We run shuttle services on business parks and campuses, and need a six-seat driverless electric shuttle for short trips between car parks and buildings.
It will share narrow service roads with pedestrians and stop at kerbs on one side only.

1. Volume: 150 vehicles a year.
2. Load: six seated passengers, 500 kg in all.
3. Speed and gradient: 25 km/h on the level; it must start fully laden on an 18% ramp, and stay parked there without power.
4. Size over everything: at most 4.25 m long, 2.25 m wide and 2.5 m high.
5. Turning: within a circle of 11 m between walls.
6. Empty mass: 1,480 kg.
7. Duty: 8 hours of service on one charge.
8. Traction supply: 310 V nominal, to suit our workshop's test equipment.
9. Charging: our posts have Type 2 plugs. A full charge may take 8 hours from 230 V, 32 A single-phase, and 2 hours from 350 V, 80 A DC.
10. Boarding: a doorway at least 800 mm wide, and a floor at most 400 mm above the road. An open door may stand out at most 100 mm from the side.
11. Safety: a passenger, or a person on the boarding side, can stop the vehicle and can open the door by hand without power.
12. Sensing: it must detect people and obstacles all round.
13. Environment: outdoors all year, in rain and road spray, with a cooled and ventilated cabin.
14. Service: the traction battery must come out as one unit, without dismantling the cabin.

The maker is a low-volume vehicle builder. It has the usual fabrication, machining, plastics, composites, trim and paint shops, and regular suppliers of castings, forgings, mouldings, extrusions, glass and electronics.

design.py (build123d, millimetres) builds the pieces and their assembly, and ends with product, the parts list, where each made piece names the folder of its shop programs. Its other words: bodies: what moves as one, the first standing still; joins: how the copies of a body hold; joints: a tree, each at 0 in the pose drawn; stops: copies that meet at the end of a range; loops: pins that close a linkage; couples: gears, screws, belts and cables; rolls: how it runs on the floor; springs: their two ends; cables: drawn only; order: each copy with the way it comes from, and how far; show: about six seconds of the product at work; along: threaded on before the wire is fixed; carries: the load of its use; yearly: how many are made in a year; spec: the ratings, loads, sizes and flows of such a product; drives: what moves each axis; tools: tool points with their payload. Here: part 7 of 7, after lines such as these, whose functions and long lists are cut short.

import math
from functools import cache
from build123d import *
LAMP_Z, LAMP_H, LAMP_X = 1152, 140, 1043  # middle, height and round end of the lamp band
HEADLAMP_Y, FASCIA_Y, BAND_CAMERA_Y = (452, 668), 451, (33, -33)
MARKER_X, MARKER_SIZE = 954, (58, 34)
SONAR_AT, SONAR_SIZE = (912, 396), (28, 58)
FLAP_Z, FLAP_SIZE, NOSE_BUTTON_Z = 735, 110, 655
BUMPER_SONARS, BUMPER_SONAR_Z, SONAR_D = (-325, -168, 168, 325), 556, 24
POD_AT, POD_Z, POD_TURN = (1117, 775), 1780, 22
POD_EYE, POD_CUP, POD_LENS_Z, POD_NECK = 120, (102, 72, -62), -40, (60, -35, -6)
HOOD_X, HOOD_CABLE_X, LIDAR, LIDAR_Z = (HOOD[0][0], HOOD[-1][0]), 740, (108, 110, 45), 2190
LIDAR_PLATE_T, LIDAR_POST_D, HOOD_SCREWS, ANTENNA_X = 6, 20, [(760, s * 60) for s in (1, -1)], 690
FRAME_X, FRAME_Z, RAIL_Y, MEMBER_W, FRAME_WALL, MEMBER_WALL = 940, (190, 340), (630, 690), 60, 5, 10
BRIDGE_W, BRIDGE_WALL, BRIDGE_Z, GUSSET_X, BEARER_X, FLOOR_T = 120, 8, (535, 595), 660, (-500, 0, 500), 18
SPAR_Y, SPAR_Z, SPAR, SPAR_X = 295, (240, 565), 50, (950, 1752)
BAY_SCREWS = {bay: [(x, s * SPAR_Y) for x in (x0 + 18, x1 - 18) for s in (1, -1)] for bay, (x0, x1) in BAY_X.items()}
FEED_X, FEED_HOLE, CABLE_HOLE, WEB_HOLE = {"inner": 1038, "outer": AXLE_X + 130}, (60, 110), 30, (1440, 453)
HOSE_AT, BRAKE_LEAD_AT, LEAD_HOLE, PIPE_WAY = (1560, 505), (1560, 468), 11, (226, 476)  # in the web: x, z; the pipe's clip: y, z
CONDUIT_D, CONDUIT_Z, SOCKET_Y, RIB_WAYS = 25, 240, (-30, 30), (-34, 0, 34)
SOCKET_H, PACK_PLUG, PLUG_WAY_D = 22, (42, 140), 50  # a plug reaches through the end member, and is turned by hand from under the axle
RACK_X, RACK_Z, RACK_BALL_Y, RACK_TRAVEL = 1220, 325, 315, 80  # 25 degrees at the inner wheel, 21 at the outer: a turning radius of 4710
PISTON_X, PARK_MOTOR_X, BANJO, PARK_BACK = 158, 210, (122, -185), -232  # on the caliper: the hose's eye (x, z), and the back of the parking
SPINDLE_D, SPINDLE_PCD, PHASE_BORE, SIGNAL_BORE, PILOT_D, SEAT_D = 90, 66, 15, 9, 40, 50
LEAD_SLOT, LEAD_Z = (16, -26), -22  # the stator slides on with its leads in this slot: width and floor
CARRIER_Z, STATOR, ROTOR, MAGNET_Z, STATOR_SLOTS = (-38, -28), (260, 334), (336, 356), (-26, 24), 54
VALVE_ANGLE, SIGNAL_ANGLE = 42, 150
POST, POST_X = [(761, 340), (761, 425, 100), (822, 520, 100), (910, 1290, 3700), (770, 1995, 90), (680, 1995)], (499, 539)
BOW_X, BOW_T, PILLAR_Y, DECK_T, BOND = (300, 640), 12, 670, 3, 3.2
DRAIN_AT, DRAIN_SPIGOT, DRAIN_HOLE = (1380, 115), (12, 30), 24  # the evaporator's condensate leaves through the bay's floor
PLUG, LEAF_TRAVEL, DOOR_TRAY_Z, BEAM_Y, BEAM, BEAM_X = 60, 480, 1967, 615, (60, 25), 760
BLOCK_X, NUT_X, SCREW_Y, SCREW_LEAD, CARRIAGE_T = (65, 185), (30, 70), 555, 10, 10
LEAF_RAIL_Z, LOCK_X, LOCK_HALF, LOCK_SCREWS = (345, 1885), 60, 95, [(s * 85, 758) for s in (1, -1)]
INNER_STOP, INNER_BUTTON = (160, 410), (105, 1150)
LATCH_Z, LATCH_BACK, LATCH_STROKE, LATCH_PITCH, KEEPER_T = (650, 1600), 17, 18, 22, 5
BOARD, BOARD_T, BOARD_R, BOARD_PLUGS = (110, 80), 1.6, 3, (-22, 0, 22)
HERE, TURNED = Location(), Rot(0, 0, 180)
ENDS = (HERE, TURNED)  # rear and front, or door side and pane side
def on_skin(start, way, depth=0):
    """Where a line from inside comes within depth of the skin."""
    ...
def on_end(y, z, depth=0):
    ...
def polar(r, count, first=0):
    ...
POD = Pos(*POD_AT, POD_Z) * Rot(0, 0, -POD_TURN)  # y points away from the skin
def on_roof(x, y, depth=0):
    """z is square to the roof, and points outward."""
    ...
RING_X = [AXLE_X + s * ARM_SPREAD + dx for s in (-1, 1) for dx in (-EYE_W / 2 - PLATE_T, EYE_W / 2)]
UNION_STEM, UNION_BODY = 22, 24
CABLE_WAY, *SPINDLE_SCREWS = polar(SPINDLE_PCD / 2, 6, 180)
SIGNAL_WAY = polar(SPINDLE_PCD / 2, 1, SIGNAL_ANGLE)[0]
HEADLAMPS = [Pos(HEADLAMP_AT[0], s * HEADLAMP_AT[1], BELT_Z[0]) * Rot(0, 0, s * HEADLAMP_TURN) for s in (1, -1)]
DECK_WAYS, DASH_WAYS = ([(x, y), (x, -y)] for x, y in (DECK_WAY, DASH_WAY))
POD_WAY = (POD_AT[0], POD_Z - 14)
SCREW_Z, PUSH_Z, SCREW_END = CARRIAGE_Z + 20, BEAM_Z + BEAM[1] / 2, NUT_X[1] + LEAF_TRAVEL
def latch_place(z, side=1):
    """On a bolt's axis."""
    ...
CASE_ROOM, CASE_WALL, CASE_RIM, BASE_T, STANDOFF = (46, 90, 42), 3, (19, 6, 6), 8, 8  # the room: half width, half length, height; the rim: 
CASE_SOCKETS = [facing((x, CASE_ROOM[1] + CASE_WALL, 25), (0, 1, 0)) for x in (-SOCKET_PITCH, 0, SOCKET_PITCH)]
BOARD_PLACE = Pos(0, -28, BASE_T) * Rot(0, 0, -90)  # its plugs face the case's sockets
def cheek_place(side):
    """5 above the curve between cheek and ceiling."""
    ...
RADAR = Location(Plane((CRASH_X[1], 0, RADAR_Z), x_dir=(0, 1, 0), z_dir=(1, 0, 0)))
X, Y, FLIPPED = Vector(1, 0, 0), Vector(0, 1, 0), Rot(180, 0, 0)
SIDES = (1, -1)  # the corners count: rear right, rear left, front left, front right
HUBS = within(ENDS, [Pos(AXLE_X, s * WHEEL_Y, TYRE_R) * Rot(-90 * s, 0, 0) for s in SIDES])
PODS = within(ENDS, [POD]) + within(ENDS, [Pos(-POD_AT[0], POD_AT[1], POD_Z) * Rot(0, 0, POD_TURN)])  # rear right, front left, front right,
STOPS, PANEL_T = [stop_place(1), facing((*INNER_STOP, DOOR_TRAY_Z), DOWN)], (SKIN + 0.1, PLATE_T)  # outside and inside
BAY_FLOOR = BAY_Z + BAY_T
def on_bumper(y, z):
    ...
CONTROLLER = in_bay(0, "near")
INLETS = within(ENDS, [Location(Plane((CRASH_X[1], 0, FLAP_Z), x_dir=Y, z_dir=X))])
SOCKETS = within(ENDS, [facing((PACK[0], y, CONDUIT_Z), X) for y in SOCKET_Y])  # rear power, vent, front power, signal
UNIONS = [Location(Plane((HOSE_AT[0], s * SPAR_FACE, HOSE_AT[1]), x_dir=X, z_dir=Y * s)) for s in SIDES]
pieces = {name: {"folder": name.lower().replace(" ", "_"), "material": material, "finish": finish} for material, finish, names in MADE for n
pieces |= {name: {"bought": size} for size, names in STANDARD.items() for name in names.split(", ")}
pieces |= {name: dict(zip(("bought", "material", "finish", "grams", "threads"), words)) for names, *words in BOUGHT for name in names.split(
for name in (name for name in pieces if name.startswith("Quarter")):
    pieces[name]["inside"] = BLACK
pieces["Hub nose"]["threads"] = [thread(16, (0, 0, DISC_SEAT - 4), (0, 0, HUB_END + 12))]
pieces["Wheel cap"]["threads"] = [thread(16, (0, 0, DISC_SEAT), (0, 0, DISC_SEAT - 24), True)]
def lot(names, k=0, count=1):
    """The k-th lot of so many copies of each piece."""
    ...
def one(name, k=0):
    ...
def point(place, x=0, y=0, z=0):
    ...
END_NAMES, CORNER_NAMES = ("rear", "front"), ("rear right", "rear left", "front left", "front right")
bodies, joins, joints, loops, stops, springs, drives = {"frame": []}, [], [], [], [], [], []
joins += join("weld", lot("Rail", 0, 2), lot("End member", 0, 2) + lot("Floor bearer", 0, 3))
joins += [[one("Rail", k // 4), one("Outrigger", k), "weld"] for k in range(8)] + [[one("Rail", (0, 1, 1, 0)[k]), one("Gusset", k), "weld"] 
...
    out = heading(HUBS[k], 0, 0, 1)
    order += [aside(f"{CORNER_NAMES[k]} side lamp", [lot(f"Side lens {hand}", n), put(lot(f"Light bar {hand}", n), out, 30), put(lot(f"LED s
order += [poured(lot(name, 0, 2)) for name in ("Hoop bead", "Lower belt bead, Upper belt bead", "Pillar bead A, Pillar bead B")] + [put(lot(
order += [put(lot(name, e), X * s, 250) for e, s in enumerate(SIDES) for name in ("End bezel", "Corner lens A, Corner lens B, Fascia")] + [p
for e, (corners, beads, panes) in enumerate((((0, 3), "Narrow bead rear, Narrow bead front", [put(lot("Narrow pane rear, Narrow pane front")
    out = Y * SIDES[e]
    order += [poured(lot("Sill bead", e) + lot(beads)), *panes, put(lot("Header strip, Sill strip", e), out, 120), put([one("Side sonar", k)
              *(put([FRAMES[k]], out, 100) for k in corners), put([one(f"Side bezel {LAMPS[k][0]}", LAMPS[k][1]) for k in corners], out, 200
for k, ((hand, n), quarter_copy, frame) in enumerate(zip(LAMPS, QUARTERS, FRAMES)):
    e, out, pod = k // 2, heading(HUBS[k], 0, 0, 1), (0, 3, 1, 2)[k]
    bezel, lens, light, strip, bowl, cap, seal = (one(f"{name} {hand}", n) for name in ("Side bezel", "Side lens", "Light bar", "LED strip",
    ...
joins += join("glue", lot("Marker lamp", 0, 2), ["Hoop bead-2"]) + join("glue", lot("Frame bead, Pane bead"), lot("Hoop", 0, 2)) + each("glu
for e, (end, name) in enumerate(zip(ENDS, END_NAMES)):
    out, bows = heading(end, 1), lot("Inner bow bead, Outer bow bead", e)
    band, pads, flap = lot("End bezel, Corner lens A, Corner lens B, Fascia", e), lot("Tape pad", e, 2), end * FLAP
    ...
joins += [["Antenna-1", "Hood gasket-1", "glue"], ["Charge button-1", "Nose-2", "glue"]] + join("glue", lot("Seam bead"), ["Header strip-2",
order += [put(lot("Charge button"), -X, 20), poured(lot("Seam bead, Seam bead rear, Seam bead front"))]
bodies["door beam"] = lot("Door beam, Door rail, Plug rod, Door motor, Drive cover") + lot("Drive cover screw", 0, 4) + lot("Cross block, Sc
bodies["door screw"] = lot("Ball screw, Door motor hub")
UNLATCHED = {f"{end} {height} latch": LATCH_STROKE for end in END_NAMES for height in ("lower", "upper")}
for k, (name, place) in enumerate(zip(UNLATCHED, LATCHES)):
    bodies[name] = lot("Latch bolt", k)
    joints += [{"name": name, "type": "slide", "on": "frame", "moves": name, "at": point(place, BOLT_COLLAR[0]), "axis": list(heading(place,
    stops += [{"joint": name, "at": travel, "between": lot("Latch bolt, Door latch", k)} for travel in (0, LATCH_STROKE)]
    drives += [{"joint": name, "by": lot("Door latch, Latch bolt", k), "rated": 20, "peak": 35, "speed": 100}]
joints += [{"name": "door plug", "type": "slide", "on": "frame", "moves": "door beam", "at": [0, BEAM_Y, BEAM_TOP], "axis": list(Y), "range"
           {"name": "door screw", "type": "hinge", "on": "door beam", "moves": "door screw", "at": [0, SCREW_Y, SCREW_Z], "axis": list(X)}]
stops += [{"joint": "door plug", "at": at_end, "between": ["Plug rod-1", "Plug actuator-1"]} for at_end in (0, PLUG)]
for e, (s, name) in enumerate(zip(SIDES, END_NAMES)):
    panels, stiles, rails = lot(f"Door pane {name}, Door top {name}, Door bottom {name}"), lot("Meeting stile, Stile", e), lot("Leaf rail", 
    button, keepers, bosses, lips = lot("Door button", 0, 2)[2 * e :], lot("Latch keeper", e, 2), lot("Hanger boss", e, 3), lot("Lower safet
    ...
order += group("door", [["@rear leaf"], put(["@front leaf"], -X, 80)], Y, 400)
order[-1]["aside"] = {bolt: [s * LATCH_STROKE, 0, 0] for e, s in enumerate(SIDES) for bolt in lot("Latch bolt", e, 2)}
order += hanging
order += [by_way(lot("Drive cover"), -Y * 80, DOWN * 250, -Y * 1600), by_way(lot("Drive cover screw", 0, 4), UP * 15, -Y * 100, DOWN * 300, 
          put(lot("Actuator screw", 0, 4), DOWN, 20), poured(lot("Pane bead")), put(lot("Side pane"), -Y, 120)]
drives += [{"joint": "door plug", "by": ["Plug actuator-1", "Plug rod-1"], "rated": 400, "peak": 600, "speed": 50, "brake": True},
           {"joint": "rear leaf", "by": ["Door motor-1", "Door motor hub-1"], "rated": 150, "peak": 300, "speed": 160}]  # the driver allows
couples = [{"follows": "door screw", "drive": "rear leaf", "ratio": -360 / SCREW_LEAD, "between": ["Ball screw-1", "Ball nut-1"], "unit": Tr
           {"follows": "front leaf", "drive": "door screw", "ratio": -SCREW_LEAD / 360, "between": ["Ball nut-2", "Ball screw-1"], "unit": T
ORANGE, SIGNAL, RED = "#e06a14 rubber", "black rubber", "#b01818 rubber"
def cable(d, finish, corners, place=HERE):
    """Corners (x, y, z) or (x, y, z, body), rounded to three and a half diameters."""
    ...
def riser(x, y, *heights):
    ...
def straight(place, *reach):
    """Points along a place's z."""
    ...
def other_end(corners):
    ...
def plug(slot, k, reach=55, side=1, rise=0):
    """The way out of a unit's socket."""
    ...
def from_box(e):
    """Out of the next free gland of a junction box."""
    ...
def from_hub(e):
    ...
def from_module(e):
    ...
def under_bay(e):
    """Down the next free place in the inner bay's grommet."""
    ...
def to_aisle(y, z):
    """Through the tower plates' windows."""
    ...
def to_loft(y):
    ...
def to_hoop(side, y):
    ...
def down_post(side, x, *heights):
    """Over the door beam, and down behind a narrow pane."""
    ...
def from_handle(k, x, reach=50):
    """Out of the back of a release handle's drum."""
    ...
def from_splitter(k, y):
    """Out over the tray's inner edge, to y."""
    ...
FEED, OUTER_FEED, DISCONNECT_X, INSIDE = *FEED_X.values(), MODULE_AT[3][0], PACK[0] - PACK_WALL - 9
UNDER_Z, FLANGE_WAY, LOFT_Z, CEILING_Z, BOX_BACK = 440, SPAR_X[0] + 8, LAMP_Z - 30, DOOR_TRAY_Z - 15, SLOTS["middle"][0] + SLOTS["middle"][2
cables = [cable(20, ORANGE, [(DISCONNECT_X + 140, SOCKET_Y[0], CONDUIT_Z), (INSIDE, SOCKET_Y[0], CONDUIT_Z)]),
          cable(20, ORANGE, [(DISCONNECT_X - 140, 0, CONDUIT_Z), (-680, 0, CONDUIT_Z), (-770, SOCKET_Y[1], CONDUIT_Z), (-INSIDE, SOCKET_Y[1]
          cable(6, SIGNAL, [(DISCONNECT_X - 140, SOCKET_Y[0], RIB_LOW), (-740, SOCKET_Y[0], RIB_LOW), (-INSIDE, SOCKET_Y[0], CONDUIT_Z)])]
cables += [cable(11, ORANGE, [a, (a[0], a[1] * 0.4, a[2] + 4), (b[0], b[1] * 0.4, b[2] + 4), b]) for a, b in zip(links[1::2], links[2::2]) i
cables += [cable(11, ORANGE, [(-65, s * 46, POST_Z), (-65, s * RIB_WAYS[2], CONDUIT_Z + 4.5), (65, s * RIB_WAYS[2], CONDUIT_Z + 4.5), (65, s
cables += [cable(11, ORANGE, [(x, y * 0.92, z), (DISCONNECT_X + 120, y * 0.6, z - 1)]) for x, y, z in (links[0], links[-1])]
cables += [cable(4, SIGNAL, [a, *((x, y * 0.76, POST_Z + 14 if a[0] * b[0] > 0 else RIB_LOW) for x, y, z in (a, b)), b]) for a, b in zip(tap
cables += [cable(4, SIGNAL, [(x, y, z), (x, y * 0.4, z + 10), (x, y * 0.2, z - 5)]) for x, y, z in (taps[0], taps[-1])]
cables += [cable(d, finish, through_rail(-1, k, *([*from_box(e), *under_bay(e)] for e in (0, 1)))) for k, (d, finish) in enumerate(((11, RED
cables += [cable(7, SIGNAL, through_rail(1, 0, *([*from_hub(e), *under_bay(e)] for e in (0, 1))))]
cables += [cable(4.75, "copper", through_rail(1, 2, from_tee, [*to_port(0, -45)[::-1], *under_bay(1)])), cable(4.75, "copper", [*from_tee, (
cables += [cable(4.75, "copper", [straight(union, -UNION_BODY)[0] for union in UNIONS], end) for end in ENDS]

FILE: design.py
for e, (end, name) in enumerate(zip(ENDS, END_NAMES)):
    routes = [(20, ORANGE, [*straight(SOCKETS[0], PACK_PLUG[1]), (FEED + 22, SOCKET_Y[0], CONDUIT_Z), (FEED + 8, SOCKET_Y[0], BAY_FLOOR + 32), plug("middle", 1)[0]]),
              (11, SIGNAL, [*from_box(e), *under_bay(e), *riser(RACK_X + 75, -65, UNDER_Z + 30, RACK_Z + 70)]),
              (10, ORANGE, [*from_box(e), (1020, 60, 740), (1003, 237, 700), *plug("right", 0)[::-1]]),
              (6, "#6aa020 rubber", [*from_box(e), (1010, 60, 764), (996, 280, 700), *riser(*BAY_SCREWS["inner"][0], 650, BAY_FLOOR + 6)]),
              (6, SIGNAL, [*from_box(e), *from_hub(e)[::-1]]), (10, SIGNAL, [*from_box(e), *from_module(e)[::-1]]),
              (6, SIGNAL, [*from_hub(e), *to_aisle(0, 780), *straight(RADAR, -130, 0)]),
              *((5, SIGNAL, [*from_hub(e), *to_loft(y / 6), (1600, y, LAMP_Z), (on_end(y, LAMP_Z).X - 26, y, LAMP_Z)]) for y in BAND_CAMERA_Y)]
    routes += [(4, SIGNAL, [*from_hub(e), *to_aisle(-55, 785), (1780, -55, 785), (1780, -55, 670), (1780, y, 640), (1780, y, z), *straight(on_bumper(y, z), -back)])
               for y, z, back in (*((y, BUMPER_SONAR_Z, 28) for y in BUMPER_SONARS), (0, BUMPER_SONAR_Z + 8, 26))]
    for k, s in enumerate(SIDES, 2 * e):
        carried = lambda *corners: [(*point(HUBS[s < 0], *c), f"{CORNER_NAMES[k]} upright") for c in corners]
        pod, near, far = POD if s > 0 else TURNED * PODS[2], int(s > 0), int(s < 0)
        to_pod = [*to_hoop(s, 40), (1000, s * 725, POD_Z + 12), (1090, s * 725, POD_Z + 12), (POD_WAY[0], s * 735, POD_WAY[1]), (POD_WAY[0], s * 850, POD_WAY[1]), tuple(point(pod, 0, POD_EYE, POD_WAY[1] - POD_Z))]
        # the motor's leads turn away from the damper close behind the kingpin
        to_motor = lambda way, dz: [(1010, s * 172, WEB_HOLE[1] + dz), *((WEB_HOLE[0], s * y, WEB_HOLE[1] + dz) for y in (172, 390)), (1395, s * 480, 450 + dz),
                                    *carried((-115, -s * (70 + dz), -225), (*way, -200), (*way, CARRIER_Z[0] - 15))]
        # hose and parking brake lead hang in a loop from the web to the caliper: the hose is 480 long, and full lock with full droop takes 400
        hose = [*straight(UNIONS[s < 0], UNION_STEM, 80), (1585, s * 430, 325), *carried((115, s * 85, -250), (BANJO[0], s * 75, BANJO[1]), (BANJO[0], s * 8, BANJO[1]))]
        to_caliper = [(1010, s * 150, UNDER_Z + 40), (1500, s * 150, UNDER_Z + 40), *((BRAKE_LEAD_AT[0], s * y, BRAKE_LEAD_AT[1]) for y in (265, 375)), (1600, s * 405, 290),
                      *carried((150, s * 95, -290), (PARK_MOTOR_X - 20, s * 15, -280), (PARK_MOTOR_X - 20, s * 15, PARK_BACK))]
        routes += [
            (10, ORANGE, [*from_box(e), *under_bay(e), (FLANGE_WAY, s * 128, 400), *plug("inverter", near, 40, s)[::-1]]),
            (5, SIGNAL, [*from_box(e), *under_bay(e), (975, s * 115, 400), *plug("inverter", near, 22, s, 32)[::-1]]),
            (12, ORANGE, [*plug("inverter", far, 40, s), (FLANGE_WAY, s * 172, 400), *to_motor(CABLE_WAY, -4)]),
            (7, SIGNAL, [*plug("inverter", far, 24, s, 32), (974, s * 172, 400), *to_motor(SIGNAL_WAY, 6)]),
            *((4, ORANGE, carried((CABLE_WAY[0] - PHASE_BORE / 2, v, LEAD_Z), (-STATOR[0] / 2, v, LEAD_Z))) for v in (-4.5, 0, 4.5)),
            (3, SIGNAL, carried(*((*polar(r, 1, SIGNAL_ANGLE)[0], z) for r, z in (((SPINDLE_PCD + SIGNAL_BORE) / 2, LEAD_Z), (66, LEAD_Z), (66, 0))))),
            (10, SIGNAL, hose),
            (7, SIGNAL, [*from_module(e), (1050, -60, 800), *under_bay(e), *to_caliper]),
            # the side sonar's lead is laid in the hoop's bead
            (3, SIGNAL, [*from_hub(e), *to_hoop(s, 36), (940, s * 800, 1400), *((800, s * v, z) for v, z in ((800, 1330), (850, 1100), (805, 560), (800, SONAR_AT[1]))), tuple(on_skin((SONAR_AT[0] - 12, 0, SONAR_AT[1]), Y * s, 5))]),
            (6, SIGNAL, [*from_module(e), *to_loft(s * 20), (1420, s * 60, LOFT_Z), *(tuple(point(HEADLAMPS[s < 0], x, 0, 70)) for x in (-120, -30))]),
            (4, SIGNAL, [*from_module(e), *to_loft(s * 28), (1050, s * 330, LOFT_Z), (1300, s * 700, LAMP_Z), tuple(on_skin((1300, 0, LAMP_Z), Y * s, 9))]),
            (4, SIGNAL, [*from_hub(e), *to_aisle(s * 30, 790), (1770, s * 30, 800), (1780, s * 340, 900), (1775, s * 400, 905), *straight(cheek_place(s), -35, 0)]),
            (6, SIGNAL, [*from_hub(e), *to_pod, *(tuple(point(pod, 0, POD_EYE + y, POD_LENS_Z)) for y in (45, 66))]),
        ]
        if e:  # only the front pods have a dome
            routes += [(3, SIGNAL, [*from_hub(e), *to_pod, tuple(point(pod, 0, POD_EYE, POD_CUP[2] + 3))])]
    to_hood = lambda y: [*to_hoop(1, 44), (1000, 600, 1900), (900, 300, 2060), *riser(HOOD_CABLE_X, y, 2080, LIDAR_Z + 22)]
    routes += [(6, SIGNAL, [*from_hub(e), *to_hood(-2), (HOOD_X[1] - LIDAR[0] + 1, -2, LIDAR_Z + 22)]),
               (5, SIGNAL, [*from_box(e), *to_hoop(1, 32), (1000, 560, 1900), (760, 100, 2040), (BOW_X[1] - BOW_T / 2, 100, 2040)]),
               (5, SIGNAL, [*from_box(e), *to_loft(SIDES[e] * 47), *riser(*DECK_WAYS[e], LOFT_Z, 980), *(other_end(from_handle(0, 8, 40))[::-1] if e else straight(STOPS[0], -80, -36))])]
    inlet, from_aisle = straight(INLETS[0], -36, -90), lambda slot, k, y: [*plug(slot, k, 62), *to_aisle(y, 690)[:1], (BOX_BACK, y, 690)]
    if e == 0:
        routes += [(14, ORANGE, [*inlet, *to_aisle(-10, FLAP_Z)[::-1], (1400, -75, FLAP_Z), (1000, -75, FLAP_Z), (1000, -237, FLAP_Z), *plug("left", 1, 58)[::-1]]),
                   (10, ORANGE, [*plug("left", 0), (1003, -150, 700), (1020, -60, 760), *from_box(e)[::-1]]),
                   (20, RED, [*plug("right", 1, 68), *plug("middle", 0, 158)[::-1]]),
                   (6, SIGNAL, from_aisle("far", 1, 30)), (7, SIGNAL, [*plug("far", 0, 25), *to_aisle(42, 775)[::-1], *from_hub(e)[::-1]]),
                   (3, SIGNAL, [(1590, 80, 640), (1590, 50, 640), *to_aisle(50, 760)[::-1], *to_hood(4), (ANTENNA_X + 20, 4, LIDAR_Z + 22), *straight(on_roof(ANTENNA_X + 15, 4), 17)])]
        for place, y in zip(CASE_SOCKETS, BOARD_PLUGS):
            socket = CONTROLLER * Pos(0, 0, BASE_T) * place
            routes += [(6, SIGNAL, [*straight(socket, 16, 55), *to_aisle(y / 2 - 30, 690)[::-1], (BOX_BACK, y / 2 - 30, 690)]),
                       (5, SIGNAL, [*straight(socket, -10, -28), *(tuple(point(CONTROLLER * BOARD_PLACE, -BOARD[0] / 2 - x, y, STANDOFF + 6)) for x in (18, 0))])]
    else:
        routes += [(20, ORANGE, [*inlet, (1540, 0, FLAP_Z), (1460, 0, 680), (BOX_BACK, 0, 680)]), (16, RED, from_aisle("far", 1, 30)), (10, SIGNAL, from_aisle("near", 1, -30)),
                   (6, SIGNAL, [*straight(SOCKETS[1], PACK_PLUG[1]), *riser(FEED - 18, SOCKET_Y[1], CONDUIT_Z, BAY_FLOOR + 32), plug("middle", 0)[0]]),
                   (8, SIGNAL, [*plug("left", 0), (1003, -150, 700), (1020, -60, 760), *from_box(e)[::-1]]), (7, SIGNAL, [*plug("left", 1), (1003, -237, 860), *from_hub(e)[::-1]]),
                   (6, SIGNAL, [*plug("right", 1), (1003, 150, 680), (1030, 50, 750), *from_box(e)[::-1]]),
                   (6, SIGNAL, [*from_module(e), (1200, -24, 790), *to_aisle(-24, 775), *riser(OUTER_FEED, -24, 775, 490), (RING_X[2], -24, 490)]),
                   *((3, SIGNAL, [*from_module(e), *to_loft(s * 35), (1000, s * 780, LAMP_Z), (MARKER_X + 25, s * 820, LAMP_Z), tuple(on_skin((MARKER_X + 25, 0, LAMP_Z), Y * s, 4))]) for s in SIDES),
                   (DRAIN_SPIGOT[0] + 4, SIGNAL, riser(*DRAIN_AT, BAY_FLOOR - DRAIN_SPIGOT[1], SPAR_Z[0])),  # condensate, open to the road
                   *((10, "aluminium", [(1410, 130, z), (1455, 130, z), (1545, y, z), *riser(OUTER_FEED + 10, y, z, 500), (RING_X[2], y, 500)]) for y, z in ((38, 710), (-38, 750)))]  # refrigerant
    cables += [cable(d, finish, corners, end) for d, finish, corners in routes]

# ceiling and door, from the front box and body module
overhead = lambda source: [*other_end([*source(1), *to_hoop(-1, 43)]), (-1000, 560, 1900), (-760, 200, 2060), (-680, 200, 2128), (-240, 200, 2128)]
drop = lambda source, z: [*overhead(source), *riser(-INNER_STOP[0], INNER_STOP[1], 2060, z)]
cables += [
    cable(5, SIGNAL, [*overhead(from_module), (-150, 200, 2128), (-150, 70, 2128)]),
    cable(5, SIGNAL, [*overhead(from_box), *riser(*INNER_STOP, 2070, DOOR_TRAY_Z + 36)]),
    cable(5, SIGNAL, [*overhead(from_box), *from_handle(1, -8)[::-1]]),
    cable(5, SIGNAL, [*drop(from_box, PUSH_Z), (-22, INNER_STOP[1], PUSH_Z)]),
    cable(6, SIGNAL, [*drop(from_box, PUSH_Z), (-100, 300, PUSH_Z), (400, 300, PUSH_Z), *((x, y, PUSH_Z - 12, "door beam") for x, y in ((BEAM_X + 50, 440), (BEAM_X + 50, SCREW_Y + 4), (SCREW_END + 200, SCREW_Y + 4)))]),
    cable(4, SIGNAL, [*drop(from_module, PUSH_Z), (-200, 475, PUSH_Z), *down_post(-1, 700, 1250, 800), (-560, 735, 480), (-560, 735, 349), (-LOCK_HALF, 735, 349)]),
]
# Bowden cables: from the outer and the inner handle to the splitter, and from there to the plug actuator
cables += [
    cable(5, SIGNAL, [*from_handle(0, -8, 90), *other_end([*riser(*DECK_WAYS[1], 1000, LOFT_Z - 30), *riser(*DASH_WAYS[1], LOFT_Z + 60, 1400)]), (-1000, 560, 1900), (-760, 240, 1995), *from_splitter(0, 240)[::-1]]),
    cable(5, SIGNAL, [*from_handle(1, 8, 70), (-60, 300, 2090), *from_splitter(1, 290)[::-1]]),
    cable(5, SIGNAL, [*from_splitter(4, 270), (0, 230, CEILING_Z), (0, 345, CEILING_Z - 10)]),
]
for s, ports in zip(SIDES, ((6, 5), (2, 3))):
    # to each post a lead for its two solenoids and bolt switches, which goes on from the upper latch to the lower, and to each latch a Bowden cable of its own
    into = lambda z, x, v: [tuple(point(latch_place(z, s), u, 0, v)) for u in (x, POST_X[1] + 80)]
    cables += [cable(6, SIGNAL, [*drop(from_module, PUSH_Z), (s * 60 - INNER_STOP[0], 320, PUSH_Z), (s * 650, 320, CEILING_Z), *down_post(s, 650), *into(LATCH_Z[1], 650, 22)]),
               cable(6, SIGNAL, [*into(LATCH_Z[1], 650, -22)[::-1], *down_post(s, 650, 1300, 950)[3:], *into(LATCH_Z[0], 650, 22)])]
    for port, y, x, z, heights in zip(ports, (275, 265), (670, 685), LATCH_Z[::-1], ((), (1550, 1300, 950))):
        cables += [cable(5, SIGNAL, [*from_splitter(port, y), (s * 250, y, CEILING_Z), (s * x, y, CEILING_Z), *down_post(s, x, *heights), *into(z, x, 0)])]

product = {
    "name": "Six-seat driverless electric shuttle",
    "yearly": 150,
    "pieces": pieces, "bodies": bodies, "joins": joins, "joints": joints, "stops": stops, "loops": loops, "couples": couples, "springs": springs, "drives": drives, "cables": cables, "order": order,
    "rolls": {"along": [-1, 0, 0], "wheels": [[f"{name} wheel", one("Tyre", k)] for k, name in enumerate(CORNER_NAMES)]},
    "carries": [{"on": lot("Seat", 0, 6), "newtons": 4900}],
    "tools": [{"on": "Floor-1", "at": [0, 0, FRAME_Z[1] + FLOOR_T], "payload_kg": 500}],
    "show": [
        {"move": {"roll": 1200}, "seconds": 1.5},
        {"move": {"front steering": RACK_TRAVEL, "rear steering": RACK_TRAVEL}, "seconds": 0.8},
        {"move": {"front steering": -RACK_TRAVEL, "rear steering": -RACK_TRAVEL}, "seconds": 1},
        {"move": {"front steering": 0, "rear steering": 0, **UNLATCHED}, "seconds": 0.5},
        {"move": {"door plug": PLUG}, "seconds": 0.4},
        {"move": {"rear leaf": LEAF_TRAVEL}, "seconds": 1.2},
        {"move": {"rear leaf": 0}, "seconds": 1},
        {"move": {"door plug": 0}, "seconds": 0.4},
        {"move": dict.fromkeys(UNLATCHED, 0), "seconds": 0.2},
    ],
    "spec": {"size": [3820, None, 2260], "grams": 1480000, "volts": 310, "run_hours": 8},
}
